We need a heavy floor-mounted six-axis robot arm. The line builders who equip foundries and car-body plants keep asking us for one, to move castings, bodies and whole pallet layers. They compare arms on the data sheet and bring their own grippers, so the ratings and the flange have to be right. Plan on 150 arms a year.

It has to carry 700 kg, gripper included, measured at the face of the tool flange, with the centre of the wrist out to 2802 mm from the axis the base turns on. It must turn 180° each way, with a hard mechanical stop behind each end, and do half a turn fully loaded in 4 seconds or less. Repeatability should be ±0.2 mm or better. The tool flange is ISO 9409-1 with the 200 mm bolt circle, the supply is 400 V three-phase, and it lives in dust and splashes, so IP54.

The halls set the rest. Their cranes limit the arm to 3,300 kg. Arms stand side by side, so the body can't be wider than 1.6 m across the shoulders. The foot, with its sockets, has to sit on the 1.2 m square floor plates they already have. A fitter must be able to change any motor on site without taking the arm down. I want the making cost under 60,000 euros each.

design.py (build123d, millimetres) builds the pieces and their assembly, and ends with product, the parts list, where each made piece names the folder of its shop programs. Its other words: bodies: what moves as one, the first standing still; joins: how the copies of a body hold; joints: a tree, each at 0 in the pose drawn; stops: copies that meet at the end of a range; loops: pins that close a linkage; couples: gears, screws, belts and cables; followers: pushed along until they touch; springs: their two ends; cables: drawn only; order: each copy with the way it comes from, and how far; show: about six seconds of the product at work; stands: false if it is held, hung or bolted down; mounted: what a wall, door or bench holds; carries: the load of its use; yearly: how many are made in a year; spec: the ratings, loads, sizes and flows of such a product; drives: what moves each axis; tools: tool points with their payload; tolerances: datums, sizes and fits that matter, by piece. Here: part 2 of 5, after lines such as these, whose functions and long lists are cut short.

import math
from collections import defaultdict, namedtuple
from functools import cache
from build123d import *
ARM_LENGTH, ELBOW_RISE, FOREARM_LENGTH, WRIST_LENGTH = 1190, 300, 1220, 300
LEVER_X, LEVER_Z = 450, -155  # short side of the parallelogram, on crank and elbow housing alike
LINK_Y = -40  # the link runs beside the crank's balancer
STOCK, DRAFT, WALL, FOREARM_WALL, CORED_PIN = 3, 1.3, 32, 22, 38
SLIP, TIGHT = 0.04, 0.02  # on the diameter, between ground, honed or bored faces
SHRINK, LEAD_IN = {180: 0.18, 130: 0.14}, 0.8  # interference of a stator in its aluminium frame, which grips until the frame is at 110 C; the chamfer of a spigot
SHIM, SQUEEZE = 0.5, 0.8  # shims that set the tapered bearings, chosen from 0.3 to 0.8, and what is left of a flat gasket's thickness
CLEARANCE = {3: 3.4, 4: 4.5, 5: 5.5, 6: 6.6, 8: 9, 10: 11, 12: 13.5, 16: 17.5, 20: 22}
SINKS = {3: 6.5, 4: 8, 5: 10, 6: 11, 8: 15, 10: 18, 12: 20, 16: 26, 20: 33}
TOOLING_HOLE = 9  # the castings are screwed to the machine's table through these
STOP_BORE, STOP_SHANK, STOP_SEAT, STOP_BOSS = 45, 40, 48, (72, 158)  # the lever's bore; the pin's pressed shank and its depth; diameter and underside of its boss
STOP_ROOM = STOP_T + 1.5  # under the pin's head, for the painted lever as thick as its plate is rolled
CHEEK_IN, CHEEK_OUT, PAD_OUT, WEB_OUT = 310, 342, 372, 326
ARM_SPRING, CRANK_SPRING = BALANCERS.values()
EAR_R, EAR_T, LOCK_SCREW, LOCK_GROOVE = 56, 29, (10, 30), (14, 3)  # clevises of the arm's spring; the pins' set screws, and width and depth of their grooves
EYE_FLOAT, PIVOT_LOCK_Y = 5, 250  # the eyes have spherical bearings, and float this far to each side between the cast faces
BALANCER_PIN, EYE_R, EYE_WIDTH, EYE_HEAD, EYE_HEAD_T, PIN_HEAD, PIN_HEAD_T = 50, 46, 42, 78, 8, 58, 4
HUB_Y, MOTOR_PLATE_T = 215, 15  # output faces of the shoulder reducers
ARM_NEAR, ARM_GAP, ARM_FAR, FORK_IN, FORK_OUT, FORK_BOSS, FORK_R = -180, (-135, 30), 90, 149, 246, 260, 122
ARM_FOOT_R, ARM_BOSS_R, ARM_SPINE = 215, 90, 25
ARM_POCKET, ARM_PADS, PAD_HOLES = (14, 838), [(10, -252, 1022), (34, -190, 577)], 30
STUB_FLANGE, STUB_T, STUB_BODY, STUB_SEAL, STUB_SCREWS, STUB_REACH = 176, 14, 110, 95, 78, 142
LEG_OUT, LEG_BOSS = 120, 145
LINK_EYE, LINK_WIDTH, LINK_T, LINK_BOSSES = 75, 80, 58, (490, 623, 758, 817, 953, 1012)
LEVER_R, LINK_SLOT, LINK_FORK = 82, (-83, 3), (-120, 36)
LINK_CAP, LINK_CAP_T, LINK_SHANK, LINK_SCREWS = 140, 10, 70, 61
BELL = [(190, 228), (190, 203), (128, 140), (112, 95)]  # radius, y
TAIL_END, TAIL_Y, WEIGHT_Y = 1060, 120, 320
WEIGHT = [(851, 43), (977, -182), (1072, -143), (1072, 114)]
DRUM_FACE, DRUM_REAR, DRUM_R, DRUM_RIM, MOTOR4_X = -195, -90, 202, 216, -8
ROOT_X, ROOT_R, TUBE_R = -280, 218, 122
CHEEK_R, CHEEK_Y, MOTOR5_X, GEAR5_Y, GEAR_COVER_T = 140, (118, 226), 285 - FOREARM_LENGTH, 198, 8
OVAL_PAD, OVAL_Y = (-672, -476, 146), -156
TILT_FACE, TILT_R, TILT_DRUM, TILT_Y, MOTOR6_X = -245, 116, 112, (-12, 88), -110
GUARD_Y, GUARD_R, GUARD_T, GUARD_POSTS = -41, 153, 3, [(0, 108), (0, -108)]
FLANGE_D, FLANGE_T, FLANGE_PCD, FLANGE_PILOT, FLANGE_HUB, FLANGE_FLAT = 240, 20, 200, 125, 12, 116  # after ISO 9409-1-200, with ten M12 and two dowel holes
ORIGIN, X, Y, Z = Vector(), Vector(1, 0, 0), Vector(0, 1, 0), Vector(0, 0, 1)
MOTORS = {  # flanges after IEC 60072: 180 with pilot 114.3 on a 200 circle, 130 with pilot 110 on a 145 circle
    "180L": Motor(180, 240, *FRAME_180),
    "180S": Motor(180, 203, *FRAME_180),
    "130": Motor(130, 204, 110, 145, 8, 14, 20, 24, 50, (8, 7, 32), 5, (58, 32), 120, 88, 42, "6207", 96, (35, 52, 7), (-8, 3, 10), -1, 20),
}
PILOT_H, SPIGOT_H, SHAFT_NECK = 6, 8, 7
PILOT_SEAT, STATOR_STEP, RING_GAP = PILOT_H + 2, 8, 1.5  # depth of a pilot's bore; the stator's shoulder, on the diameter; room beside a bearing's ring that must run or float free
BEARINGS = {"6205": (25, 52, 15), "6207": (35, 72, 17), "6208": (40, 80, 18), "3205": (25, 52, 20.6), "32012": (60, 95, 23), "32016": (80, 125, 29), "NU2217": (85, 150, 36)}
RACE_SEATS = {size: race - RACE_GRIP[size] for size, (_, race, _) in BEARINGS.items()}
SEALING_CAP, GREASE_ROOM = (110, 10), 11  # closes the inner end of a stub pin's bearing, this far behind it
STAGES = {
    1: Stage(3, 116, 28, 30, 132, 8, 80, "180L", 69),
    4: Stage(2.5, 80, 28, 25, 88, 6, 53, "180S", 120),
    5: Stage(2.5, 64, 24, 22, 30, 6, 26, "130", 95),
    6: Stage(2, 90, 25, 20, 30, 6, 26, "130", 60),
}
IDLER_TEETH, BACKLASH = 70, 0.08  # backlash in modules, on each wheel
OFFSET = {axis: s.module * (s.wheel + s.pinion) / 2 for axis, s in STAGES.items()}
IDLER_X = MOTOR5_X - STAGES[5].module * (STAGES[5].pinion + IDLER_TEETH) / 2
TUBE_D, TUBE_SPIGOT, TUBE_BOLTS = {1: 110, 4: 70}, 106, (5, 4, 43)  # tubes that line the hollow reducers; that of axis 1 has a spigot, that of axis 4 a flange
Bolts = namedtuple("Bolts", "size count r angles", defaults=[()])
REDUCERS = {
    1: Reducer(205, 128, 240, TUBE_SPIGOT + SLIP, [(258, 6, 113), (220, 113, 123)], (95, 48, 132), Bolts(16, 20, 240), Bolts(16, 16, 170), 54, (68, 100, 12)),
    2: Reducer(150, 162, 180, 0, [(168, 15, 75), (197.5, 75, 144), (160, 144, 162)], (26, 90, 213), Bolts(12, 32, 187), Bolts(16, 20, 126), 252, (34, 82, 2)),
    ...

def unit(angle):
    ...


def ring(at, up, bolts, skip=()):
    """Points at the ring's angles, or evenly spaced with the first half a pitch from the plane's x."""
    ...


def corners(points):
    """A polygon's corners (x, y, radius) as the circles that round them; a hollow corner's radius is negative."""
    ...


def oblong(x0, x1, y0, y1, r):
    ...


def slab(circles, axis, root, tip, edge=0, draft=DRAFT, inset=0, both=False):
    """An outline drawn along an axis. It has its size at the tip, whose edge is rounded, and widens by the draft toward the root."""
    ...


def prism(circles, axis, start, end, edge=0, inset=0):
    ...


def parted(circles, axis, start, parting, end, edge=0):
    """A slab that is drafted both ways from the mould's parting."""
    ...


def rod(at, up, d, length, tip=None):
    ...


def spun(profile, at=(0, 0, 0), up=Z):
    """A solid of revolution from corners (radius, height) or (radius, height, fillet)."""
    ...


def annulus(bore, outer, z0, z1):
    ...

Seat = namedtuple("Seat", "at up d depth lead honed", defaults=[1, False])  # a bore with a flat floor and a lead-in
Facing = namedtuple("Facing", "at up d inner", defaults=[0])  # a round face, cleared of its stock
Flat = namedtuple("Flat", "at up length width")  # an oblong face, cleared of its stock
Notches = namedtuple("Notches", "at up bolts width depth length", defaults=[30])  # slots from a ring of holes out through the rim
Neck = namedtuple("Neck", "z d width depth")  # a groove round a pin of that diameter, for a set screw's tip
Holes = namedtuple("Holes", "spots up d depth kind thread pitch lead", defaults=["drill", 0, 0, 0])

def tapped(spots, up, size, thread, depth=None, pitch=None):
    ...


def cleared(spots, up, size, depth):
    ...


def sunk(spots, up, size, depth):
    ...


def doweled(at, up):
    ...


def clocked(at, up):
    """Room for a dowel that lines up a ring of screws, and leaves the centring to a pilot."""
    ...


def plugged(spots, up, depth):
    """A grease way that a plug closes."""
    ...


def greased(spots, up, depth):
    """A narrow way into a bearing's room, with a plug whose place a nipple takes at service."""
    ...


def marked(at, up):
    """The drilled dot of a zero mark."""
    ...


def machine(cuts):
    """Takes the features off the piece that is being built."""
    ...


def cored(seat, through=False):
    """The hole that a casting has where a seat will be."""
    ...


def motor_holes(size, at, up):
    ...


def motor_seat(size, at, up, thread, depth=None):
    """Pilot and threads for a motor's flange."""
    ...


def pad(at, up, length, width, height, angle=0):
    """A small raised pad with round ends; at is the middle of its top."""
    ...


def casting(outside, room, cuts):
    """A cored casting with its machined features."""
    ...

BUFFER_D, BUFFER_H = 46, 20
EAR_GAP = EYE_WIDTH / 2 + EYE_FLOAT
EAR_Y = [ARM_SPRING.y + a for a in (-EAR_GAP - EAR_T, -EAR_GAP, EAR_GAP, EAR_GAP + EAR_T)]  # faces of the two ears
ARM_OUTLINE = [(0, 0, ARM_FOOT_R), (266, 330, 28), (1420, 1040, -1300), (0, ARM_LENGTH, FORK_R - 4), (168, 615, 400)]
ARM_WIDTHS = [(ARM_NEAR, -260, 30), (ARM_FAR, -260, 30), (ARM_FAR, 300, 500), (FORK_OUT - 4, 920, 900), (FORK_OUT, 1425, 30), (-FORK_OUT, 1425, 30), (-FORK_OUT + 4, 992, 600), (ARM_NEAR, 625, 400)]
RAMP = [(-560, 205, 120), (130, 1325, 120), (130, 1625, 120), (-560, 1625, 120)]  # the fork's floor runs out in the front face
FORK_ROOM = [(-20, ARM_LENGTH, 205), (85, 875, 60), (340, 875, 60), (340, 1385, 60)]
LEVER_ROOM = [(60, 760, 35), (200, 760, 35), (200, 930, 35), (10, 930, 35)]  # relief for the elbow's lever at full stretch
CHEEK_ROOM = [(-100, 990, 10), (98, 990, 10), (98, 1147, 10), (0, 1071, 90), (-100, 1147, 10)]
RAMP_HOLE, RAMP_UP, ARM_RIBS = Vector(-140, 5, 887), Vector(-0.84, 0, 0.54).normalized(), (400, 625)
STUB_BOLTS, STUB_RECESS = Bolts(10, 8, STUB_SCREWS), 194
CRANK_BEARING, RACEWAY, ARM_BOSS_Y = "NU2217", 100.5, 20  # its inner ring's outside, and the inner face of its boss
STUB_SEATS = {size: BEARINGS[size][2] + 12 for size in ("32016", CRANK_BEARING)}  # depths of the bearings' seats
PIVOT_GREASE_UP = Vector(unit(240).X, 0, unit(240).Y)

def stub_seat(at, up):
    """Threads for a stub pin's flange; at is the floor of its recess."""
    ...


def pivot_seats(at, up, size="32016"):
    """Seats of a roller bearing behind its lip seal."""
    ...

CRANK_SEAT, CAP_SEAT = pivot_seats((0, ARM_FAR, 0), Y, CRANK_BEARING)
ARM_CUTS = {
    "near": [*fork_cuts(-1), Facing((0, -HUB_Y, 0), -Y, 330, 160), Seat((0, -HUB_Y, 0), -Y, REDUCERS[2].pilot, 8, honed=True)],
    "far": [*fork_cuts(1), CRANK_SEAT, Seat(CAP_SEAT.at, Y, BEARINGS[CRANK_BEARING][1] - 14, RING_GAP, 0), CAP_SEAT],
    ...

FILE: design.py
@cache
def arm_outside():
    with BuildPart() as arm:
        add(parted(ARM_OUTLINE, "Y", -250, 0, 250))
        add(prism(corners(ARM_WIDTHS), "X", -400, 400), mode=Mode.INTERSECT)
        fillet([e for f in arm.faces() if abs(f.normal_at().Y) > 0.9 for e in f.edges() if abs((e % 0.5).X) < 0.999], 12)
        for s in (-1, 1):
            add(slab([(0, ARM_LENGTH, FORK_R)], "Y", 0, s * (FORK_BOSS + STOCK), 4))
        add(slab([(0, 0, 160)], "Y", ARM_NEAR + 10, -HUB_Y - STOCK, 4, draft=8))
        add([pad(p, -Y, 90, 32, 20) for p in ARM_PADS])
        add(slab(corners([(-66, 236, 5), (76, 240, 3), (0, 292, 120), (-88, 290, 5)]), "Y", ARM_NEAR + 10, -FORK_BOSS, 3))  # stop block of axis 2
        add(slab([(*ARM_POCKET, 50)], "Y", -250, -172, 5, draft=4), mode=Mode.SUBTRACT)
    return arm.part


def fork_room(wall):
    """The gap of the fork, or the gap with its walls."""
    return [prism(corners(RAMP), "Y", 3 - FORK_IN - wall, FORK_IN + wall - 3, 105 + wall, -wall), prism(FORK_ROOM, "Y", -FORK_IN - wall, FORK_IN + wall, 40 + wall, -wall),
            prism(LEVER_ROOM, "Y", -LEG_OUT - 16 - wall, LEG_OUT - 20 + wall, 12 + wall, -wall)]


@cache
def arm_room():
    near, far = ARM_GAP
    with BuildPart() as room:
        add(prism(oblong(-400, ARM_SPINE - WALL, 186, 1075, 20), "Y", -300, 300))
        add(prism([(0, 0, ARM_FOOT_R), (0, ARM_LENGTH, FORK_R - 4), ARM_OUTLINE[-1]], "Y", -300, 300, inset=WALL - 2), mode=Mode.INTERSECT)
        add(fork_room(WALL), mode=Mode.SUBTRACT)
        for z in ARM_RIBS:  # frames round the harness's way
            add(prism(oblong(-400, 100, -300, 300, 20), "Z", z - 10, z + 10) - prism(oblong(-165, -45, -105, 25, 50), "Z", z - 20, z + 20), mode=Mode.SUBTRACT)
        add(prism(oblong(ARM_SPINE, 400, 186, 925, 20), "Y", -300, 300))  # channel for the link
        add(prism(corners(ARM_WIDTHS), "X", -450, 450, inset=WALL + 2), mode=Mode.INTERSECT)
        add([prism(corners(CHEEK_ROOM), "Y", s * (FORK_IN + WALL - 2), s * (FORK_OUT - WALL - 2)) for s in (-1, 1)])
        add(rod((ARM_POCKET[0], -260, ARM_POCKET[1]), Y, 140, 106), mode=Mode.SUBTRACT)
        add(fork_room(0))
        add(rod(RAMP_HOLE + RAMP_UP * 20, -RAMP_UP, 116, 80))  # the harness leaves through the fork's floor
        add(prism(oblong(near, far, -300, 190, 76), "X", -320, -60))
        add(prism(oblong(near, far, -300, 330, 20), "X", -150, 400))
        leg = [(-330, -280, 20), (380, -280, 20), (380, 470, 20), (212, 470, 12), (0, 0, -ARM_BOSS_R), (-136, 54, 50), (-350, 192, 20)]
        add(prism(leg, "Y", near, 200))  # the far leg narrows to a bearing boss
        add(rod((0, ARM_BOSS_Y, 0), Y, 2 * ARM_BOSS_R - 2, far - ARM_BOSS_Y + 2), mode=Mode.SUBTRACT)
        add([rod((0, -240, 0), Y, 164, 120), rod((0, near - 9, 0), Y, 350, 12)])
        x, z = ARM_SPRING.eye
        clevis = prism([(x, z, EAR_R), (x + EAR_R - 12, z + 85, 12), (x - EAR_R + 12, z + 85, 12)], "Y", near - 12, EAR_Y[3])
        add(clevis - prism(oblong(x - 90, x + 90, 0, z + EYE_R + 6, 8), "Y", *EAR_Y[1:3]), mode=Mode.SUBTRACT)  # hangs on the near leg
        add(rod((x, near - 28, z), Y, CORED_PIN, 80))
        add([cored(CRANK_SEAT), rod((0, 0, 0), Y, SEALING_CAP[0] - 2 * STOCK, ARM_FAR)])
        add(rod((0, -290, ARM_LENGTH), Y, STUB_BODY - 2 * STOCK, 580))
    return room.part


@cache
def make_lower_arm():
    return casting(arm_outside(), arm_room(), ARM_CUTS)


# ================================================================ crank
EYE_AT = Vector(CRANK_SPRING.eye[0], 0, CRANK_SPRING.eye[1])
LEVER_AT = Vector(LEVER_X, 0, LEVER_Z)
CLEVIS = (22, CRANK_SPRING.y - EAR_GAP, CRANK_SPRING.y + EAR_GAP, 160)  # faces of the two ears
BEAM_Y, STOP_LUG_ANGLE = 210, 37
ZERO_TAB = BELL[0][0] + 7
BEAM, CROSSING = [(0, 6, 92), (480, -38, 41)], [(300, -46, 33), (720, -44, 35), (420, -34, 45)]  # they carry 90 kN from the link at full reach
TAIL_HOLLOW, FORK_WEB = (780, -292, -200), [(LEVER_X + LINK_EYE + 8, LEVER_Z, 8), (730, -44, 60)]  # a web under the link ties the fork's ears together, close behind the pin
FOLD = Rot(0, -18.5, 0)  # along the edge of the arm's far leg, where it meets a buffer half a degree past the folded limit
FOLD_AT, FOLD_BOSS = Vector(435, 98, -ARM_BOSS_R - BUFFER_H), (66, 110, 60)  # the buffer's seat; its boss's length at top and foot, and its height
FOLD_SEAT, FOLD_UP = (FOLD * Pos(FOLD_AT)).position, (FOLD * Pos(Z)).position
LEG_RELIEF, CROSSING_SLOPE, RELIEF_FLOOR = [(265, 90, 2), (420, 90, 2), (420, 119, 2)], 11.4, -70  # the beam gives way to that leg, down to the crossing
CRANK_STUB_Y = ARM_FAR + FORK_OUT - LEG_BOSS
LINK_BOLTS, EYE_BOLTS = Bolts(8, 8, LINK_SCREWS), Bolts(5, 4, 32)
NEAR_WEIGHT_BOLTS, FAR_WEIGHT_BOLTS = [(935, -45), (1034, 12)], [(916, 0), (1034, -55)]
BELL_PLUG_UP = Vector(unit(216).X, 0, unit(216).Y)
BELL_PLUG = BELL_PLUG_UP * 168 + Y * 199
CRANK_TOOLING = [(-92, BELL[0][1], 213), (250, BEAM_Y, 25), (660, 110, -45), (790, LINK_FORK[1], -20)]


def link_fork_cuts():
    """Cap recess, pin bore and threads of a fork that holds one end of the link."""
    near = LEVER_AT + Y * LINK_FORK[0]
    return {"near": [Seat(near - Y * 4, -Y, LINK_CAP + 8, LINK_CAP_T + 4, 0)],
            "holes": [Holes([near], -Y, LINK_SHANK, LINK_FORK[1] - LINK_FORK[0] + 2, "ream"), tapped(ring(near + Y * LINK_CAP_T, -Y, LINK_BOLTS), -Y, 8, 18)]}


FORK_CUTS = link_fork_cuts()
CRANK_CUTS = {
    "near": [*FORK_CUTS["near"], Flat((975, -TAIL_Y, -20), -Y, 190, 150), Seat(EYE_AT + Y * CLEVIS[0], -Y, EYE_HEAD + 1, EYE_HEAD_T, 0)],
    "far": [Seat((0, BELL[0][1], 0), Y, 2 * REDUCERS[2].r + 4, BELL[0][1] - HUB_Y), Seat((0, HUB_Y, 0), Y, REDUCERS[2].pilot, HUB_Y - CRANK_STUB_Y, honed=True),
            Seat((0, CRANK_STUB_Y, 0), Y, STUB_BODY, CRANK_STUB_Y - BELL[-1][1] + 2, honed=True), Flat((975, TAIL_Y, -20), Y, 190, 150),
            sunk([(x, TAIL_Y, z) for x, z in NEAR_WEIGHT_BOLTS], Y, 20, 110)],
    "holes": [*FORK_CUTS["holes"], tapped(ring((0, HUB_Y, 0), Y, REDUCERS[2].inner), Y, 16, 34), stub_seat((0, CRANK_STUB_Y, 0), Y),
              clocked((REDUCERS[2].inner.r, HUB_Y, 0), Y), marked((-ZERO_TAB, HUB_Y, 0), -X), Holes([BELL_PLUG + BELL_PLUG_UP * 24], BELL_PLUG_UP, 18, 21), plugged([BELL_PLUG], BELL_PLUG_UP, 84),
              Holes([EYE_AT + Y * CLEVIS[0]], -Y, BALANCER_PIN, 128, "ream"), tapped(ring(EYE_AT + Y * (CLEVIS[0] + EYE_HEAD_T), -Y, EYE_BOLTS), -Y, 5, 12),
              cleared([(x, TAIL_Y, z) for x, z in NEAR_WEIGHT_BOLTS], Y, 20, 2 * TAIL_Y + 4), tapped([(x, TAIL_Y, z) for x, z in FAR_WEIGHT_BOLTS], Y, 20, 44),
              tapped([FOLD_SEAT], FOLD_UP, 10, 18), Holes(CRANK_TOOLING, Y, TOOLING_HOLE, 120), Holes([(x, LINK_FORK[0], z) for x, _, z in CRANK_TOOLING[2:]], -Y, TOOLING_HOLE, 120)],
}


@cache
def crank_outside():
    near, far = LINK_FORK
    with BuildPart() as crank:
        add(spun([(0, BELL[0][1]), (*BELL[0], 4), (*BELL[1], 10), (*BELL[2], 90), BELL[3], (0, BELL[3][1])], up=Y))
        beam = slab(BEAM, "Y", BELL[-1][1] + 2, BEAM_Y, 12)  # beside the arm
        add(beam & prism(corners([(-200, 0, 5), (560, 0, 5), (560, 120, 5), (350, BEAM_Y + 4, 200), (-200, BEAM_Y + 4, 5)]), "Z", -200, 200))
        add(Rot(0, -CROSSING_SLOPE, 0) * prism(corners(LEG_RELIEF), "Z", RELIEF_FLOOR, 0), mode=Mode.SUBTRACT)
        (top, foot, height), level = FOLD_BOSS, FOLD_AT.Z - 1.1  # its draft rises to the buffer's seat
        boss = [(FOLD_AT.X + length / 2, z, 5) for length, z in ((top, level), (-top, level), (-foot, level - height), (foot, level - height))]
        add(FOLD * slab(corners(boss), "Y", far - 1, FOLD_AT.Y + 27, 3))  # stop of the folded parallelogram
        add(slab(CROSSING, "Y", far - 10, 110, 10))  # above the balancer
        add(prism(corners([(215, 110, 3), (215, 96, 3), (290, 88, 60), (300, 20, 3), (330, 20, 3), (330, 110, 3)]), "Z", -74, -24, 2))  # blend from beam to crossing
        add(slab([(300, -46, 32), (LEVER_X, LEVER_Z, LEVER_R - 4), (420, -34, 42)], "Y", far - 1, LINK_SLOT[1], 3))  # gusset down to the link's pin
        tail = [(LEVER_X, LEVER_Z, LEVER_R), TAIL_HOLLOW, (TAIL_END - 20, -66, 20), (TAIL_END - 20, 26, 20), (760, 198, -200), (380, -42, 40)]
        add(slab(tail, "Y", far, near, 6))
        add(parted(oblong(890, TAIL_END - 2, -82, 40, 16), "Y", -TAIL_Y - STOCK, far, TAIL_Y + STOCK, 4))  # seat of the weights
        ear = [(*CRANK_SPRING.eye, 56), (34, -106, 12), (0, 0, -ARM_BOSS_R - 5), (-78, -70, 6)]
        add(slab(ear, "Y", CLEVIS[2] + 4, CLEVIS[0], 4))
        add(slab([(*CRANK_SPRING.eye, 50), (-26, -58, 60)], "Y", BELL[1][1] + 6, CLEVIS[2], 4, draft=12) & rod((0, 0, 0), Y, 2 * BELL[0][0] + 16, 300))
        add(slab([(-96, 104, 13), (-108, 90, 13)], "Y", 190, 136, 2, draft=6))  # boss for a grease nipple
        add(slab(oblong(-ZERO_TAB, 8 - BELL[0][0], -18, 18, 4), "Y", BELL[0][1] - 1, BELL[1][1] + 2, 2))  # tab for the zero mark
        add(Rot(0, -STOP_LUG_ANGLE, 0) * slab(corners([(25, 165, 8), (135, 105, 8), (80, 244, 12), (25, 256, 8)]), "Y", BELL[0][1], 196, 3))  # lug that meets the stop of axis 3
    return crank.part


@cache
def crank_room():
    with BuildPart() as room:
        add(prism(corners([(200, -300, 10), (FORK_WEB[0][0], -300, 10), *FORK_WEB, (905, -44, 12), (905, 150, 10), (200, 150, 10)]), "Y", *LINK_SLOT))
        add([prism(oblong(960, 1006, -54, 12, 20), "Y", -TAIL_Y - 10, TAIL_Y + 10), rod(EYE_AT, Y, CORED_PIN, 148), spun([(0, 122), (90, 122, 8), (104, 160, 8), (0, 160)], up=Y)])  # cored out
        plan = corners([(-20, 128, 5), (340, 132, 100), (490, 92, 12), (490, 124, 12), (345, 168, 100), (-20, 164, 5)])
        add(prism([(60, -4, 52), (490, -36, 10)], "Y", 60, 200) & prism(plan, "Z", -100, 100))  # the beam is hollow
        add(prism([(425, -34, 13), (472, -36, 13)], "Y", 54, BEAM_Y, 6))  # its core stands in this window
        add(prism(corners([(-200, -86, 5), (-66, -86, 5), (-66, -70, 5), (70, -70, 12), (70, -300, 5), (-200, -300, 5)]), "Y", CLEVIS[1], CLEVIS[2]))
        add([cored(CRANK_CUTS["far"][0]), cored(CRANK_CUTS["far"][1]), cored(CRANK_CUTS["far"][2], through=True)])
    return room.part


@cache
def make_crank():
    return casting(crank_outside(), crank_room(), CRANK_CUTS)


WEIGHT_ROOM = [(958, 8, 10), (1000, -108, 10), (1000, 36, 10)]  # cored out from the seat
WEIGHT_TOP = (Vector(WEIGHT[3][0], 0, WEIGHT[3][1]) - Vector(WEIGHT[0][0], 0, WEIGHT[0][1])).normalized()


def weight_buffer(side):
    """Where a buffer stands on a counterweight, and which way it looks."""
    up = Vector(-WEIGHT_TOP.Z, 0, WEIGHT_TOP.X)
    return Vector(WEIGHT[0][0], side * 240, WEIGHT[0][1]) + WEIGHT_TOP * 75 + up * 2.4, up


def weight_cuts(side):
    at, up = weight_buffer(side)
    bolts = (tapped([(x, -TAIL_Y, z) for x, z in NEAR_WEIGHT_BOLTS], Y, 20, 44) if side < 0 else
             cleared([(x, WEIGHT_Y, z) for x, z in FAR_WEIGHT_BOLTS], Y, 20, WEIGHT_Y - TAIL_Y + 2))
    return {"holes": [bolts, tapped([at], up, 10, 18)]}


def weight_outside(side, stock=0):
    return slab(corners([(*p, 16) for p in WEIGHT]), "Y", side * (TAIL_Y - stock), side * WEIGHT_Y, 12)


def weight_room(side):
    return slab(WEIGHT_ROOM, "Y", side * (TAIL_Y - 40), side * (WEIGHT_Y - 42), 6)


@cache
def make_counterweight(side):
    return casting(weight_outside(side), weight_room(side), weight_cuts(side))


# ================================================================ parallel link
LINK_ENDS = (0, ARM_LENGTH)
LINK_SEAT = BEARINGS["32012"][2] + 12


def link_cuts(side):
    return [cut for z in LINK_ENDS for cut in (Facing((0, side * LINK_WIDTH / 2, z), Y * side, 2 * LINK_EYE + 10, 70),
                                               Seat((0, side * LINK_WIDTH / 2, z), Y * side, RACE_SEATS["32012"], LINK_SEAT, honed=True))]


LINK_GREASE = [Vector(LINK_EYE, 0, z) for z in LINK_ENDS]  # between each pair of bearings
LINK_CUTS = {"near": link_cuts(-1), "far": link_cuts(1),
             "holes": [tapped([(0, -LINK_T / 2 - 7, z) for z in LINK_BOSSES], -Y, 8, 16, LINK_T + 10), *greased(LINK_GREASE, X, 38)]}


@cache
def link_outside():
    with BuildPart() as link:
        add(parted([(0, 0, 36), (7027, 390, -7000), (0, ARM_LENGTH, 69), (-7027, 390, -7000)], "Y", -LINK_T / 2, 0, LINK_T / 2, 8))
        add([parted([(0, z, LINK_EYE)], "Y", -LINK_WIDTH / 2 - STOCK, 0, LINK_WIDTH / 2 + STOCK) for z in LINK_ENDS])
        add([pad((0, -LINK_T / 2 - 7, z), -Y, 28, 28, 12) for z in LINK_BOSSES])
    return link.part


@cache
def link_room():
    with BuildPart() as room:
        add([rod((0, -60, z), Y, 82, 120) for z in LINK_ENDS])
    return room.part


@cache
def make_parallel_link():
    return casting(link_outside(), link_room(), LINK_CUTS)


# ================================================================ elbow housing
DRUM_AT = Vector(DRUM_FACE, 0, ELBOW_RISE)
MOTOR4_AT = Vector(MOTOR4_X, -OFFSET[4], ELBOW_RISE)
DRUM_SINK, POCKET_D, POCKET_GRIP = 1, 96, 38  # two of the carrier's screws go in through the pinion's pocket, before the motor
CARRIER_SPOTS = ring(Vector(DRUM_REAR, 0, ELBOW_RISE), X, REDUCERS[4].inner)
DRUM_BOLTS = [p for p in CARRIER_SPOTS if p.Y > MOTOR4_AT.Y + POCKET_D / 2]
POCKET_BOLTS = [Vector(DRUM_FACE + POCKET_GRIP, p.Y, p.Z) for p in CARRIER_SPOTS if p not in DRUM_BOLTS]
TUBE_WALL, TUBE_FLANGE, TUBE_FLANGE_T = 10, 100, 8  # the cable tube stands on the floor of the gear room
TUBE_SEAT = Vector(DRUM_REAR - TUBE_WALL, 0, ELBOW_RISE)
TUBE_SCREWS = ring(TUBE_SEAT + X * TUBE_WALL, X, Bolts(*TUBE_BOLTS))
ELBOW_GREASE = [PIVOT_GREASE_UP * 90 + Y * s * (LEG_BOSS - STUB_SEATS["32016"] - GREASE_ROOM / 2) for s in (-1, 1)]
ELBOW_TOOLING, LEG_T = [(150, -70), (105, 80), (240, -10), (-70, 110)], LINK_SLOT[0] - LINK_FORK[0]
ELBOW_CLAMP = Vector(ELBOW_TOOLING[1][0], LEG_OUT - LEG_T, ELBOW_TOOLING[1][1])  # in a tooling hole
GEAR4_PLUGS = [Vector(DRUM_REAR, y, ELBOW_RISE + z) for y, z in ((60, -60), (60, 60), (0, -88), (0, 88))]
WEB_END, WEB_Z, WEB_WINDOW = 45, (78, 98), (-50, 24, 32)  # the web between the legs, under which the harness runs; place, half the straight and radius of its oval window
LEG_OUTLINE = [(-160, 92, 24), (0, 0, 90), (LEVER_X, LEVER_Z, LEVER_R), (272, 22, 30), (95, 280, -135), (-130, 230, 30)]
ELBOW_CUTS = {
    "front": [Facing(DRUM_AT, -X, 2 * DRUM_RIM + 8, 200), Seat(DRUM_AT, -X, REDUCERS[4].pilot, 8), Seat(TUBE_SEAT - X * 7, -X, TUBE_FLANGE, 7)],
    "rear": [Flat(MOTOR4_AT, X, 200, 200), motor_seat("180S", MOTOR4_AT, X, 24)[0], Seat(MOTOR4_AT - X * PILOT_SEAT, X, POCKET_D, 20, 0),
             Seat(TUBE_SEAT + X * TUBE_WALL, X, TUBE_D[4], TUBE_WALL + 1), sunk(DRUM_BOLTS, X, 16, DRUM_SINK)],
    "pocket": [sunk([p + X * STOCK for p in POCKET_BOLTS], X, 16, STOCK)],
    "near": [Facing((0, -LEG_BOSS, 0), -Y, 184, 100), *pivot_seats((0, -LEG_BOSS, 0), -Y), *FORK_CUTS["near"]],
    "far": [Facing((0, LEG_BOSS, 0), Y, 184, 100), *pivot_seats((0, LEG_BOSS, 0), Y)],
    "holes": [cleared(DRUM_BOLTS, X, 16, DRUM_REAR - DRUM_FACE + 2), motor_seat("180S", MOTOR4_AT, X, 24)[1], *FORK_CUTS["holes"],
              doweled(DRUM_AT - Y * REDUCERS[4].inner.r, -X), plugged(GEAR4_PLUGS, X, 22), cleared(POCKET_BOLTS, X, 16, POCKET_GRIP + 2),
              cleared(TUBE_SCREWS, X, TUBE_BOLTS[0], TUBE_WALL + 2), marked((DRUM_FACE + 20, -ROOT_R - 4, ELBOW_RISE), -Y), *greased(ELBOW_GREASE, PIVOT_GREASE_UP, 40),
              *(Holes([(x, s * LEG_OUT, z) for x, z in ELBOW_TOOLING], Y * s, TOOLING_HOLE, LEG_OUT + 1) for s in (-1, 1))],
}


def lever_plan(inset):
    """The legs and lever seen from above: the far side runs in to the link."""
    near, far = LINK_FORK
    return corners([(-300, near + inset, 10), (600, near + inset, 10), (600, far - inset, 10), (340, far - inset, 60), (130, LEG_OUT - inset, 60), (-300, LEG_OUT - inset, 10)])


@cache
def elbow_outside():
    length = DRUM_REAR - DRUM_FACE
    with BuildPart() as housing:
        add(parted(LEG_OUTLINE, "Y", -LEG_OUT, 0, LEG_OUT, 6))
        add(prism(lever_plan(-1), "Z", -300, 300), mode=Mode.INTERSECT)
        add(spun([(0, -STOCK), (DRUM_RIM, -STOCK), (DRUM_RIM, 32, 8), (DRUM_R, 36), (DRUM_R - 4, length, 22), (0, length)], DRUM_AT, X))
        add(prism([(0, ELBOW_RISE, DRUM_R - 1), (-97, 96, 20), (97, 96, 20)], "X", DRUM_FACE + 30, DRUM_REAR - 6, 12))  # the legs widen into the drum
        add(rod(Vector(DRUM_FACE + 30, MOTOR4_AT.Y, ELBOW_RISE), X, 164, MOTOR4_X - DRUM_FACE - 40))
        add(rod(MOTOR4_AT - X * 50, X, 172, 30))  # collar
        add(prism(oblong(MOTOR4_AT.Y - 91, MOTOR4_AT.Y + 91, ELBOW_RISE - 91, ELBOW_RISE + 91, 12), "X", MOTOR4_X - 26, MOTOR4_X + STOCK))
        add([slab([(0, 0, 86)], "Y", s * (LEG_OUT - 10), s * (LEG_BOSS + STOCK), 2) for s in (-1, 1)])
        add(slab([(342, -28, 36), (366, -96, 40)], "Y", 0, -LEG_OUT - 3, 4))  # lifting ear
        add(slab(oblong(296, 338, -122, -80, 6), "Y", -LEG_OUT + 4, -LEG_OUT - 40, 3, draft=4))  # block beside the lifting ear
        add(slab(oblong(DRUM_FACE + 22, DRUM_FACE + 66, ELBOW_RISE + 170, ELBOW_RISE + 240, 6), "Y", 0, -56, 3))  # lug for a dress pack
        add(slab(oblong(DRUM_FACE + 4, DRUM_FACE + 30, ELBOW_RISE - 34, ELBOW_RISE + 34, 4), "Y", -190, -ROOT_R - 4, 2))  # pad for the zero mark
    return housing.part

@cache
def elbow_room():
    with BuildPart() as room:
        add(prism(corners([(-300, -150, 10), (105, -150, 10), (105, -70, 20), (320, -150, 20), (320, 290, 10), (DRUM_REAR, 290, 10),
                           (DRUM_REAR, WEB_Z[1], 6), (WEB_END, WEB_Z[1], 8), (WEB_END, WEB_Z[0], 8), (-300, 66, 10)]), "Y", -150, 150))
        x, half, r = WEB_WINDOW
        add(prism([(x, -half, r), (x, half, r)], "Z", 60, WEB_Z[1] + 10))
        add(prism(lever_plan(LEG_T), "Z", -320, 320), mode=Mode.INTERSECT)
        add(rod(Vector(DRUM_REAR - 10, MOTOR4_AT.Y, ELBOW_RISE), X, 174, 110), mode=Mode.SUBTRACT)
        add(prism(oblong(MOTOR4_AT.Y - 92, MOTOR4_AT.Y + 92, ELBOW_RISE - 92, ELBOW_RISE + 92, 12), "X", MOTOR4_X - 27, MOTOR4_X + 5), mode=Mode.SUBTRACT)
        add(prism([(LEVER_X, LEVER_Z, LEVER_R + 14), (360, 20, 60), (295, -240, 30)], "Y", *LINK_SLOT))
        add(rod((0, -170, 0), Y, SEALING_CAP[0] - 2 * STOCK, 340))
        add(spun([(0, -8), (109, -8), (109, 88, 4), (0, 88)], DRUM_AT, X))  # gear room
        groove = spun(annulus(320, 360, -8, 74), DRUM_AT, X).fuse(prism(oblong(-88, 88, 106, 166, 10), "X", DRUM_FACE + 34, DRUM_FACE + 74) - rod(DRUM_AT, X, 330, 100))
        add(groove - prism(oblong(-300, -106, 246, 354, 10), "X", -300, 0))  # cored out behind the reducer
        floor = DRUM_FACE + POCKET_GRIP + STOCK
        add(rod(Vector(floor, MOTOR4_AT.Y, ELBOW_RISE), X, POCKET_D, MOTOR4_X - 22 - floor))
    return room.part


@cache
def make_elbow_housing():
    return casting(elbow_outside(), elbow_room(), ELBOW_CUTS)


# ================================================================ forearm
WRIST_X = -FOREARM_LENGTH
FOREARM_ROWS = [(-308, 217, 2), (-340, 199, 2), (-370, 182, 2), (-400, 166, 2), (-430, 152, 2), (-460, 141, 2), (-495, 132, 2), (-535, 125, 2), (-580, TUBE_R, 2), (-630, TUBE_R, 2.05),
                (-700, TUBE_R, 2.2), (-770, 123, 2.45), (-850, 122, 2.7), (-930, 120, 2.9), (-1010, 118, 3), (-1080, 117, 3)]  # x, half the width, fullness
CHEEK_SIDE = [(WRIST_X, 0, CHEEK_R), (-890, 0, 110), (-590, 0, 58), (-890, 0, 110)]
SCOOP = [(-655, -160, 20), (-810, -98, 160), (-1015, CHEEK_Y[0], 60), (-1500, CHEEK_Y[0], 20), (-1500, -300, 20), (-655, -300, 20)]  # seen from above
GEAR_ROOM = [(WRIST_X, 0, 92), (WRIST_X + 78, -94, -28), (IDLER_X, 0, 98), (MOTOR5_X, 0, 56), (IDLER_X, 0, 98), (WRIST_X + 78, 94, -28)]
GEAR_COVER = [(WRIST_X, 0, CHEEK_R - 1), (MOTOR5_X, 0, 94)]
COVER_SCREWS = [*(Vector(WRIST_X, CHEEK_Y[1], 0) + Vector(unit(a).X, 0, unit(a).Y) * 132 for a in (90, 135, 180, 225, 270)),
                *(Vector(x, CHEEK_Y[1], s * z) for x, z in ((-1115, 115), (-1015, 100), (-910, 72)) for s in (-1, 1)), Vector(-857, CHEEK_Y[1], 0)]
MOTOR5_AT = Vector(MOTOR5_X, CHEEK_Y[0], 0)
# Reducer 5 has no flange, so that its pin ring can fill the cheek: it goes in from the wrist's side, and screws under the gear cover draw its case against the bore's floor, which its shorter carrier clears
CASE5_R, CASE5_SEAT, CASE5_SINK = REDUCERS[5].case[0][0], TILT_Y[1] + REDUCERS[5].case[0][2], 11
IDLER_SEAT, IDLER_SHANK = 186, 32
ROOT_WALL, ROOT_PLUG_X, TUBE_SEAL = ROOT_X - 46, ROOT_X - 39, (TUBE_D[4], 90, 10)
FOREARM_PAD, POINTER_Y = Vector(-742, -137, 0), -ROOT_R - 8
POINTER_SCREWS = [(ROOT_X - 28, POINTER_Y, z) for z in (-24, 24)]
ROOT_PLUGS = [(X * ROOT_PLUG_X + up * (ROOT_R - 12), up) for up in (Vector(0, -unit(a).X, unit(a).Y) for a in (-30, -99))]  # sunk into the slope
CLAMP_UP, CLAMP_WALL = Vector(0, unit(60).X, unit(60).Y), 30  # a boss through the wall for a cable clamp
FOREARM_CLAMP = X * -580 + CLAMP_UP * (TUBE_R - FOREARM_WALL - 4)
WRIST_POSTS = {"forearm": Vector(WRIST_X + 167, CHEEK_Y[0], 20), "tilt housing": Vector(-90, TILT_Y[0], 85)}  # clamps at the two ends of motor 6's loop
CASE5_BOLTS = [Vector(WRIST_X - p.X, CHEEK_Y[1], p.Y) for p in ring(ORIGIN, Z, REDUCERS[5].outer)]
FOREARM_CUTS = {
    "root": [Facing((ROOT_X, 0, 0), X, 2 * ROOT_R + 8, 330), Seat((ROOT_X, 0, 0), X, 2 * REDUCERS[4].case[1][0], 12), Seat((ROOT_WALL, 0, 0), X, *TUBE_SEAL[1:])],
    "far": [Flat((-1095, CHEEK_Y[1], 0), Y, 560, 300), Seat((IDLER_X, IDLER_SEAT, 0), Y, IDLER_SHANK, 36, honed=True), sunk(CASE5_BOLTS, Y, 10, CASE5_SINK)],
    "wrist": [Seat((WRIST_X, CHEEK_Y[0], 0), -Y, 2 * CASE5_R, CASE5_SEAT - CHEEK_Y[0])],
    "near": [Flat(MOTOR5_AT, -Y, 134, 134), motor_seat("130", MOTOR5_AT, -Y, 16)[0], Seat(MOTOR5_AT + Y * PILOT_SEAT, -Y, 72, 22, 0),
             Flat(((OVAL_PAD[0] + OVAL_PAD[1]) / 2, OVAL_Y, 0), -Y, 200, 156)],
    "holes": [tapped(ring((ROOT_X, 0, 0), X, REDUCERS[4].outer), X, 12, 23), cleared(CASE5_BOLTS, Y, 10, CHEEK_Y[1] - CASE5_SEAT + 2),
              tapped(COVER_SCREWS, Y, 6, 14), motor_seat("130", MOTOR5_AT, -Y, 16)[1],
              tapped([FOREARM_PAD + Z * z for z in (-24, 24)], -Y, 8, 12, 45), tapped(POINTER_SCREWS, -Y, 5, 13), tapped([WRIST_POSTS["forearm"]], -Y, 8, 16, 18),
              cleared([FOREARM_CLAMP + CLAMP_UP * CLAMP_WALL], CLAMP_UP, 8, CLAMP_WALL + 2),
              clocked((ROOT_X, -REDUCERS[4].outer.r, 0), X), clocked((WRIST_X - REDUCERS[5].outer.r, CASE5_SEAT, 0), -Y),
              *(cut for at, up in ROOT_PLUGS for cut in (Holes([at + up * 9], up, 14, 7), plugged([at], up, 38)))],
}


def forearm_tube(rows):
    """A smooth tube whose section is round at a fullness of 2, and squarer above."""
    def section(x, half, full):
        return Wire(Edge.make_spline([(x, *(math.copysign(half * abs(v) ** (2 / full), v) for v in tuple(unit(a))[:2])) for a in range(0, 360, 15)], periodic=True))
    return Solid.make_loft([section(*row) for row in rows])


@cache
def forearm_outside():
    x0, x1, height = OVAL_PAD
    with BuildPart() as forearm:
        add(slab(CHEEK_SIDE, "Y", 30, CHEEK_Y[1] + STOCK))
        add(prism(corners([(-1500, 0, 20), (-470, 0, 20), (-470, 96, 20), (-835, CHEEK_Y[1] + STOCK + 1, 60), (-1500, CHEEK_Y[1] + STOCK + 1, 20)]), "Z", -200, 200), mode=Mode.INTERSECT)
        add([forearm_tube(FOREARM_ROWS), rod(X * (ROOT_X + STOCK), -X, 2 * ROOT_R, 33)])
        add(prism(corners(SCOOP), "Z", -200, 200), mode=Mode.SUBTRACT)
        add(prism(oblong(MOTOR5_X - 66, MOTOR5_X + 66, -66, 66, 12), "Y", CHEEK_Y[0] - STOCK, CHEEK_Y[0] + 6))
        add(slab(oblong(x0, x1, -height / 2, height / 2, 62), "Y", -80, OVAL_Y - STOCK, 4, draft=8))
        add([pad(FOREARM_PAD, -Y, 76, 26, 26, 90), rod(FOREARM_CLAMP + CLAMP_UP * CLAMP_WALL, -CLAMP_UP, 18, 8, 30)])
        add(slab(oblong(-770, -720, 90, TUBE_R + 10, 8), "Y", 0, -76, 3))  # pad for a dress pack
        add([slab(corners([(-1148, s * 124, 3), (-1066, s * 116, 5), (-1070, s * 74, 5)]), "Y", CHEEK_Y[0] + 6, CHEEK_Y[0] - 11, 2) for s in (-1, 1)])  # ribs beside the wrist's boss
        add(slab(oblong(ROOT_X - 50, ROOT_X - 4, -40, 40, 6), "Y", -190, POINTER_Y, 2))  # pad for the zero mark
    return forearm.part


@cache
def forearm_room():
    wall = ROOT_WALL
    with BuildPart() as room:
        add(forearm_tube([(wall - 18, 174, 2), *((x, half - FOREARM_WALL, full) for x, half, full in FOREARM_ROWS[2:-1])]))
        add(spun([(0, ROOT_X + 15), (175, ROOT_X + 15), (175, wall), (39, wall), (39, wall - 30), (0, wall - 30)], up=X))
        add(prism(oblong(MOTOR5_X - 72, MOTOR5_X + 120, -74, 74, 18), "Y", -60, CHEEK_Y[0] - STOCK))
        add(prism([(-795, 0, 52), (-718, 0, 44)], "Y", 40, 260))  # window on the far side
        add([prism(oblong(-862, -800, -82, 82, 16), "Y", 60, 172), rod((-830, -140, 0), Y, 104, 80)])
        add(prism(GEAR_ROOM, "Y", CHEEK_Y[0] + 24, CHEEK_Y[1] + 10))
        add(rod((IDLER_X, CHEEK_Y[0], 0), Y, 64, IDLER_SEAT - CHEEK_Y[0]), mode=Mode.SUBTRACT)
        add(cored(FOREARM_CUTS["wrist"][0]))
        add(rod(FOREARM_CLAMP, CLAMP_UP, 20, 10, 30), mode=Mode.SUBTRACT)
    return room.part


@cache
def make_forearm():
    return casting(forearm_outside(), forearm_room(), FOREARM_CUTS)


# ================================================================ tilt housing
MOTOR6_AT = Vector(MOTOR6_X, -OFFSET[6], 0)
TILT_BOSSES = [(MOTOR6_X - 19, -OFFSET[6] - 72, z) for z in (-29, 29)]
GEAR6_PLUGS = [(X * -168 + up * (TILT_R - 1), up) for up in (Z, (Y - Z).normalized())]  # fill and drain
TILT_TOOLING = ring((TILT_FACE, 0, 0), -X, REDUCERS[6].outer)[7:13:5]  # drilled through
TILT_CUTS = {
    "front": [Facing((TILT_FACE, 0, 0), -X, 2 * TILT_R + 8, 170), Seat((TILT_FACE, 0, 0), -X, 2 * REDUCERS[6].case[-1][0], 93)],
    "rear": [Flat(MOTOR6_AT, X, 140, 140), motor_seat("130", MOTOR6_AT, X, 16)[0], Seat(MOTOR6_AT - X * PILOT_SEAT, X, 60, 64, 0)],
    "far": [Facing((0, TILT_Y[1], 0), Y, 2 * TILT_DRUM + 4, 60), Seat((0, TILT_Y[1], 0), Y, REDUCERS[5].pilot, 8)],
    "holes": [tapped(ring((TILT_FACE, 0, 0), -X, REDUCERS[6].outer), -X, 8, 20), motor_seat("130", MOTOR6_AT, X, 16)[1],
              tapped(ring((0, TILT_Y[1], 0), Y, REDUCERS[5].inner), Y, 12, 37), tapped([*((x, GUARD_Y, z) for x, z in GUARD_POSTS), WRIST_POSTS["tilt housing"]], -Y, 8, 16),
              tapped(TILT_BOSSES, -Y, 6, 8), clocked((TILT_FACE, -REDUCERS[6].outer.r, 0), -X), clocked((REDUCERS[5].inner.r, TILT_Y[1], 0), Y),
              *(plugged([at], up, 26) for at, up in GEAR6_PLUGS), Holes(TILT_TOOLING, -X, 6.8, 80), Holes([p + X * 113 for p in TILT_TOOLING], X, 6.8, 40)],
}


@cache
def tilt_outside():
    near, far = TILT_Y
    with BuildPart() as housing:
        add(spun([(0, TILT_FACE - STOCK), (TILT_R, TILT_FACE - STOCK), (TILT_R, -110, 80), (TILT_DRUM - 8, -30), (0, -30)], up=X))
        add(prism(corners([(-132, near, 16), (60, near, 5), (60, -200, 5), (-132, -200, 5)]), "Z", -200, 200), mode=Mode.SUBTRACT)
        add(prism(corners([(-137, far, 5), (60, far, 5), (60, 200, 5), (-182, 200, 5), (-182, 105, 8), (-145, 105, 5)]), "Z", -200, 200), mode=Mode.SUBTRACT)
        add(prism([(0, 0, TILT_DRUM)], "Y", near, far, 4))
        add(rod((0, far - 8, 0), Y, 2 * REDUCERS[5].r + 6, STOCK + 8))
        add(slab(oblong(MOTOR6_AT.Y - 66, MOTOR6_AT.Y + 66, -66, 66, 12), "X", MOTOR6_X - 22, MOTOR6_X + STOCK, 0, draft=0))
        add(slab(oblong(MOTOR6_AT.Y - 38, -40, -42, 42, 36), "X", MOTOR6_X - 16, -196, 14, draft=12))
        add([rod((MOTOR6_X - 18, p.Y, p.Z), -X, 28, 40, 16) for p in motor_holes("130", MOTOR6_AT, X)])
        add(rod((MOTOR6_X - 52, MOTOR6_AT.Y - 30, 0), -Y, 26, 26, 22))
        add([rod((x, GUARD_Y, z), Y, 24, far - GUARD_Y - 6) for x, z in GUARD_POSTS])
        add([rod(p, Y, 20, 30) for p in TILT_BOSSES])
    return housing.part


@cache
def tilt_room():
    with BuildPart() as room:
        add([cored(TILT_CUTS["front"][1]), prism(oblong(14, 62, -62, 62, 18), "X", -160, -118)])
        add(spun([(0, -60), (90, -60), (90, TILT_Y[1] - WALL, 12), (32, TILT_Y[1] - WALL), (32, 120), (0, 120)], up=Y))  # room for the loop of motor 6's leads
    return room.part


@cache
def make_tilt_housing():
    return casting(tilt_outside(), tilt_room(), TILT_CUTS)


# ================================================================ turned pieces
# A turned piece is its outside and its inside as steps (diameter, from z, to z), from low z to high, and a chamfer.
Turned = namedtuple("Turned", "outside inside chamfer", defaults=[(), 0.8])


def contour(steps, chamfer, way):
    """Steps as corners (radius, z) with the standing edges chamfered; way is 1 outside and -1 inside."""
    points = []
    for k, (d, z0, z1) in enumerate(steps):
        for z, other, into in ((z0, k - 1, 1), (z1, k + 1, -1)):
            stands = not 0 <= other < len(steps) or way * (d - steps[other][0]) > 3 * chamfer
            corner = [(d / 2 - way * chamfer, z), (d / 2, z + into * chamfer)] if stands and d and chamfer else [(d / 2, z)]
            points += corner[::into]
    return points


def turned(piece):
    ends = piece.outside[0][1], piece.outside[-1][2]
    inside = contour(piece.inside, piece.chamfer, -1) if piece.inside else [(0, z) for z in ends]
    return spun(contour(piece.outside, piece.chamfer, 1) + inside[::-1])


def lathed(piece, cuts=()):
    with BuildPart() as part:
        add(turned(piece))
        machine(cuts)
    return part.part


STUB_LAND = SHIM + FORK_OUT - LEG_BOSS + 12  # from under the flange to the bearing
STUB_PIN = Turned([(BEARINGS["32016"][0] - TIGHT, -STUB_REACH, -STUB_LAND), (STUB_SEAL, -STUB_LAND, 14 - STUB_LAND), (STUB_BODY - SLIP, 14 - STUB_LAND, 0), (STUB_FLANGE, 0, STUB_T)], chamfer=1)
STUB_CUTS = [Notches(Z * STUB_T, Z, STUB_BOLTS, 20, 8), cleared(ring(Z * STUB_T, Z, STUB_BOLTS), Z, 10, STUB_T + 2)]
CRANK_LAND, KEEPER_BOLTS, KEEPER_D, KEEPER_T = CRANK_STUB_Y - ARM_FAR + 12, Bolts(8, 3, 26), 96, 5  # the inner ring is pressed to its shoulder, and a plate clamps it there
CRANK_REACH = CRANK_LAND + BEARINGS[CRANK_BEARING][2] - 0.2
CRANK_PIN = Turned([(BEARINGS[CRANK_BEARING][0] + 2 * TIGHT, -CRANK_REACH, -CRANK_LAND), (98, -CRANK_LAND, 2 - CRANK_LAND), (STUB_BODY - TIGHT, 2 - CRANK_LAND, 0), (STUB_FLANGE, 0, STUB_T)], chamfer=0.8)
CRANK_PIN_CUTS = [*STUB_CUTS, tapped(ring(-Z * CRANK_REACH, -Z, KEEPER_BOLTS), -Z, KEEPER_BOLTS.size, 16)]
LINK_CAP_Y = LINK_FORK[0] + LINK_CAP_T
LINK_RACE = LINK_WIDTH / 2 - 12  # outer faces of the link's bearings, from its middle
LINK_SHOULDER, LINK_PIN_LENGTH = LINK_Y - LINK_RACE - LINK_CAP_Y, 110 - SHIM
LINK_PIN = Turned([(BEARINGS["32012"][0] - TIGHT, -LINK_PIN_LENGTH, -LINK_SHOULDER), (LINK_SHANK - SLIP, -LINK_SHOULDER, 0), (LINK_CAP, 0, LINK_CAP_T)], chamfer=1)
LINK_PIN_CUTS = [Notches(Z * LINK_CAP_T, Z, LINK_BOLTS, 16, 5), cleared(ring(Z * LINK_CAP_T, Z, LINK_BOLTS), Z, 8, LINK_CAP_T + 2), tapped([-Z * LINK_PIN_LENGTH], -Z, 16, 32)]
SLEEVE_LENGTH = LINK_FORK[1] - LINK_Y - LINK_RACE
SLEEVE_SOCKET = LINK_PIN_LENGTH + SHIM - LINK_SHOULDER - 2 * LINK_RACE  # its floor stops on a shim at the pin's end, which sets the bearings' preload
SLEEVE_SEAT = SLEEVE_LENGTH - 17
LINK_SLEEVE = Turned([(LINK_SHANK - SLIP, 0, SLEEVE_LENGTH)], [(BEARINGS["32012"][0] + SLIP, 0, SLEEVE_SOCKET), (CLEARANCE[16], SLEEVE_SOCKET, SLEEVE_SEAT), (SINKS[16], SLEEVE_SEAT, SLEEVE_LENGTH)])
EYE_PIN = Turned([(BALANCER_PIN - SLIP, -116, 0), (EYE_HEAD, 0, EYE_HEAD_T)], chamfer=1)
EYE_PIN_CUTS = [sunk(ring(Z * EYE_HEAD_T, Z, EYE_BOLTS), Z, 5, 5), cleared(ring(Z * EYE_HEAD_T, Z, EYE_BOLTS), Z, 5, EYE_HEAD_T + 2)]
PIVOT_LENGTH = PAD_OUT - CRANK_SPRING.y + EAR_GAP
PIVOT_PIN = Turned([(BALANCER_PIN - SLIP, -PIVOT_LENGTH, 0), (PIN_HEAD, 0, PIN_HEAD_T)], chamfer=1)
PIVOT_PIN_CUTS = [tapped([-Z * PIVOT_LENGTH], -Z, 12, 24), Neck(PIVOT_LOCK_Y - PAD_OUT, BALANCER_PIN, *LOCK_GROOVE)]
PIVOT_BUSH = Turned([(BALANCER_PIN + 3 * TIGHT, -56, 0), (PIN_HEAD, 0, PIN_HEAD_T)], [(36, -56, PIN_HEAD_T)])  # lines the pivot's bore in the near pad
SPRING_PIN = Turned([(BALANCER_PIN - SLIP, EAR_Y[0] - EAR_Y[3], 0), (PIN_HEAD, 0, PIN_HEAD_T)], chamfer=1)
SPRING_PIN_CUTS = [tapped([Z * PIN_HEAD_T], Z, 12, 20), Neck(-EAR_T / 2, BALANCER_PIN, *LOCK_GROOVE)]  # for a puller, and for the set screw's tip
STOP_PIN = Turned([(STOP_SHANK + 3 * TIGHT, 2 - STOP_SEAT, 0), (STOP_BORE - 0.3, 0, STOP_ROOM), (STOP_BORE + 11, STOP_ROOM, STOP_ROOM + 4)], chamfer=0.8)
STOP_PIN_CUTS = [tapped([Z * STOP_PIN.outside[-1][2]], Z, 12, 20)]  # for a puller
TUBE_SHOULDER, TUBE_FOOT = REDUCERS[1].drive[1] - 0.1, DRUM_FACE - TUBE_SEAT.X
CABLE_TUBES = {1: Turned([(TUBE_SPIGOT, -6, TUBE_SHOULDER), (TUBE_D[1], TUBE_SHOULDER, 200)], [(100, -6, 200)], 1),
               4: Turned([(TUBE_FLANGE - SLIP, TUBE_FOOT, TUBE_FOOT + TUBE_FLANGE_T), (TUBE_D[4] - SLIP, TUBE_FOOT + TUBE_FLANGE_T, 156)], [(62, TUBE_FOOT, 156)], 1)}
TUBE_CUTS = {1: [], 4: [tapped(ring(Z * TUBE_FOOT, -Z, Bolts(*TUBE_BOLTS)), -Z, TUBE_BOLTS[0], TUBE_FLANGE_T + 2)]}
SEAL_TRACKS = {1: (148, 180), 4: (121, 151)}  # hardened and ground where the lip seals run
IDLER_RACE = GEAR5_Y + STAGES[5].width - BEARINGS["3205"][2] - IDLER_SEAT
IDLER_PIN = Turned([(IDLER_SHANK + 3 * TIGHT, -34, IDLER_RACE), (BEARINGS["3205"][0] - TIGHT, IDLER_RACE, IDLER_RACE + 20)])
IDLER_PIN_CUTS = [tapped([Z * (IDLER_RACE + 20)], Z, 6, 14)]
FLANGE_BACK, FLANGE_RECESS, FLANGE_CAP_T = FLANGE_T + FLANGE_HUB, 9, 2
TOOL_FLANGE = Turned([(2 * REDUCERS[6].r - 8, -FLANGE_BACK, -FLANGE_T), (FLANGE_D, -FLANGE_T, 0)],
                     [(REDUCERS[6].pilot, -FLANGE_BACK, 7 - FLANGE_BACK), (0, 7 - FLANGE_BACK, -FLANGE_RECESS), (FLANGE_PILOT, -FLANGE_RECESS, 0)], 1)
FLANGE_BOLTS, TOOL_HOLES = ring(-Z * FLANGE_RECESS, Z, REDUCERS[6].inner), ring(ORIGIN, Z, Bolts(12, 12, FLANGE_PCD / 2))
FLANGE_CUTS = [sunk(FLANGE_BOLTS, Z, 12, 12.5), cleared(FLANGE_BOLTS, Z, 12, FLANGE_BACK), tapped([-Z * FLANGE_RECESS], Z, 4, 10), doweled((-REDUCERS[6].inner.r, 0, -FLANGE_BACK), -Z),
               tapped([p for k, p in enumerate(TOOL_HOLES) if k % 6], Z, 12, FLANGE_T + 4), Holes(TOOL_HOLES[::6], Z, 12, FLANGE_T + 2, "ream")]


@cache
def make_stub_pin():
    return lathed(STUB_PIN, STUB_CUTS)


@cache
def make_crank_pin():
    return lathed(CRANK_PIN, CRANK_PIN_CUTS)


@cache
def make_stop_pin():
    return lathed(STOP_PIN, STOP_PIN_CUTS)


@cache
def make_link_pin():
    return lathed(LINK_PIN, LINK_PIN_CUTS)


@cache
def make_link_sleeve():
    return lathed(LINK_SLEEVE)


@cache
def make_eye_pin():
    return lathed(EYE_PIN, EYE_PIN_CUTS)


@cache
def make_pivot_pin():
    return lathed(PIVOT_PIN, PIVOT_PIN_CUTS)


@cache
def make_pivot_bush():
    return lathed(PIVOT_BUSH)


@cache
def make_spring_pin():
    return lathed(SPRING_PIN, SPRING_PIN_CUTS)


@cache
def make_cable_tube(axis):
    return lathed(CABLE_TUBES[axis], TUBE_CUTS[axis])


@cache
def make_idler_pin():
    return lathed(IDLER_PIN, IDLER_PIN_CUTS)


@cache
def make_tool_flange():
    with BuildPart() as flange:
        add(lathed(TOOL_FLANGE, FLANGE_CUTS))
        split(bisect_by=Plane.YZ.offset(-FLANGE_FLAT))  # flat for the zero mark
    return flange.part


# ================================================================ gears
# The shop has no tooth grinder: the teeth are hobbed and case hardened, and the backlash takes up what hardening does to them
def gear_outline(module, teeth):
    """Involute teeth of 20 degrees with the hob's root fillet; a gap lies on +x."""
    pitch_r, angle, tip_r = module * teeth / 2, math.radians(20), 0.25 * module
    half = module * (math.pi / 2 + BACKLASH) / 2
    deep = 1.25 * module - tip_r
    side = half - deep * math.tan(angle) - tip_r / math.cos(angle)
    flank = []
    for normal in map(math.radians, (90, 50, 32, 24)):
        u, v = deep / math.tan(normal) + tip_r * math.cos(normal), pitch_r - deep - tip_r * math.sin(normal)
        flank.append((math.hypot(u, v), (side - deep / math.tan(normal)) / pitch_r + math.atan2(u, v)))
    for r in (pitch_r + module * k for k in (-0.45, 0, 0.5, 1)):
        roll = math.acos(pitch_r * math.cos(angle) / r)
        flank.append((r, half / pitch_r - math.tan(angle) + angle + math.tan(roll) - roll))
    edges = []
    for k in range(teeth):
        rise = [unit(k * 360 / teeth + math.degrees(a)) * r for r, a in flank]
        fall = [unit((k + 1) * 360 / teeth - math.degrees(a)) * r for r, a in flank[::-1]]
        after = unit((k + 1) * 360 / teeth + math.degrees(flank[0][1])) * flank[0][0]
        edges += [Edge.make_spline(rise), Edge.make_line(rise[-1], fall[0]), Edge.make_spline(fall), Edge.make_line(fall[-1], after)]
    return Face(Wire(edges))


def keyway(d, key):
    """DIN 6885: width of a hub's keyway, and how far its floor lies from the axis."""
    return key[0] + SLIP, d / 2 + 3.3


def key_floor(d, key):
    return d / 2 - {8: 4, 10: 5}[key[0]]


def keyway_slot(d, key, z0, z1):
    width, reach = keyway(d, key)
    return Solid.make_box(reach, width, z1 - z0, Plane((0, -width / 2, z0)))


def wheel_bolts(axis):
    return Bolts(STAGES[axis].screw, 6, STAGES[axis].circle)


def wheel_web(axis):
    """What is left of a wheel under its screws' heads."""
    return STAGES[axis].width - STAGES[axis].screw - 1


def wheel_blank(axis):
    s = STAGES[axis]
    return Turned([(s.module * (s.wheel + 2), 0, s.width)], [(s.pilot, 0, wheel_web(axis)), (2 * s.circle + SINKS[s.screw] + 2, wheel_web(axis), s.width)], 0)


WHEEL_TOOLING = ring(Z * STAGES[1].width, Z, Bolts(8, 6, 130))


def wheel_cuts(axis):
    s = STAGES[axis]
    return [cleared(ring(Z * wheel_web(axis), Z, wheel_bolts(axis)), Z, s.screw, s.width)] + [Holes(WHEEL_TOOLING, Z, TOOLING_HOLE, s.width + 2)] * (axis == 1)


def end_washer(size):
    """Diameter, screw and thickness of the washer that holds a pinion on a motor's shaft."""
    return (40, 10, 4) if MOTORS[size].side == 180 else (30, 8, 3)


def pinion_blank(axis):
    s, m = STAGES[axis], MOTORS[STAGES[axis].motor]
    floor, washer = s.length - m.stub + SHAFT_NECK - 1, end_washer(s.motor)[0]
    return Turned([(s.module * (s.pinion + 2), 0, s.width), (washer + 11, s.width, s.length)], [(washer + 2, 0, floor), (m.shaft, floor, s.length)], 1)


IDLER_BLANK = Turned([(70, -4, 0), (STAGES[5].module * (IDLER_TEETH + 2), 0, STAGES[5].width)],
                     [(46, -4, STAGES[5].width - BEARINGS["3205"][2]), (RACE_SEATS["3205"], STAGES[5].width - BEARINGS["3205"][2], STAGES[5].width)], LEAD_IN)


def toothed(blank, module, teeth, width):
    """Teeth from z = 0 to width, with the hub and bore of the blank."""
    with BuildPart() as gear:
        extrude(gear_outline(module, teeth), width, dir=Z)
        add([rod(Z * z0, Z, d + 2, z1 - z0) for d, z0, z1 in blank.outside if d < module * teeth])
        add(turned(blank._replace(outside=[(d + SLIP * (d > module * teeth), z0, z1) for d, z0, z1 in blank.outside])), mode=Mode.INTERSECT)
    return gear.part


@cache
def make_wheel(axis):
    s = STAGES[axis]
    with BuildPart() as wheel:
        add(toothed(wheel_blank(axis), s.module, s.wheel, s.width))
        machine(wheel_cuts(axis))
    return wheel.part


@cache
def make_pinion(axis):
    s, m, blank = STAGES[axis], MOTORS[STAGES[axis].motor], pinion_blank(axis)
    with BuildPart() as pinion:
        add(toothed(blank, s.module, s.pinion, s.width))
        add(keyway_slot(m.shaft, m.key, *blank.inside[-1][1:]), mode=Mode.SUBTRACT)
    return pinion.part


@cache
def make_idler():
    return toothed(IDLER_BLANK, STAGES[5].module, IDLER_TEETH, STAGES[5].width)


# ================================================================ servo motors; z = 0 is the mounting face, the plugs lie toward +x
REAR_BEARING = "6205"
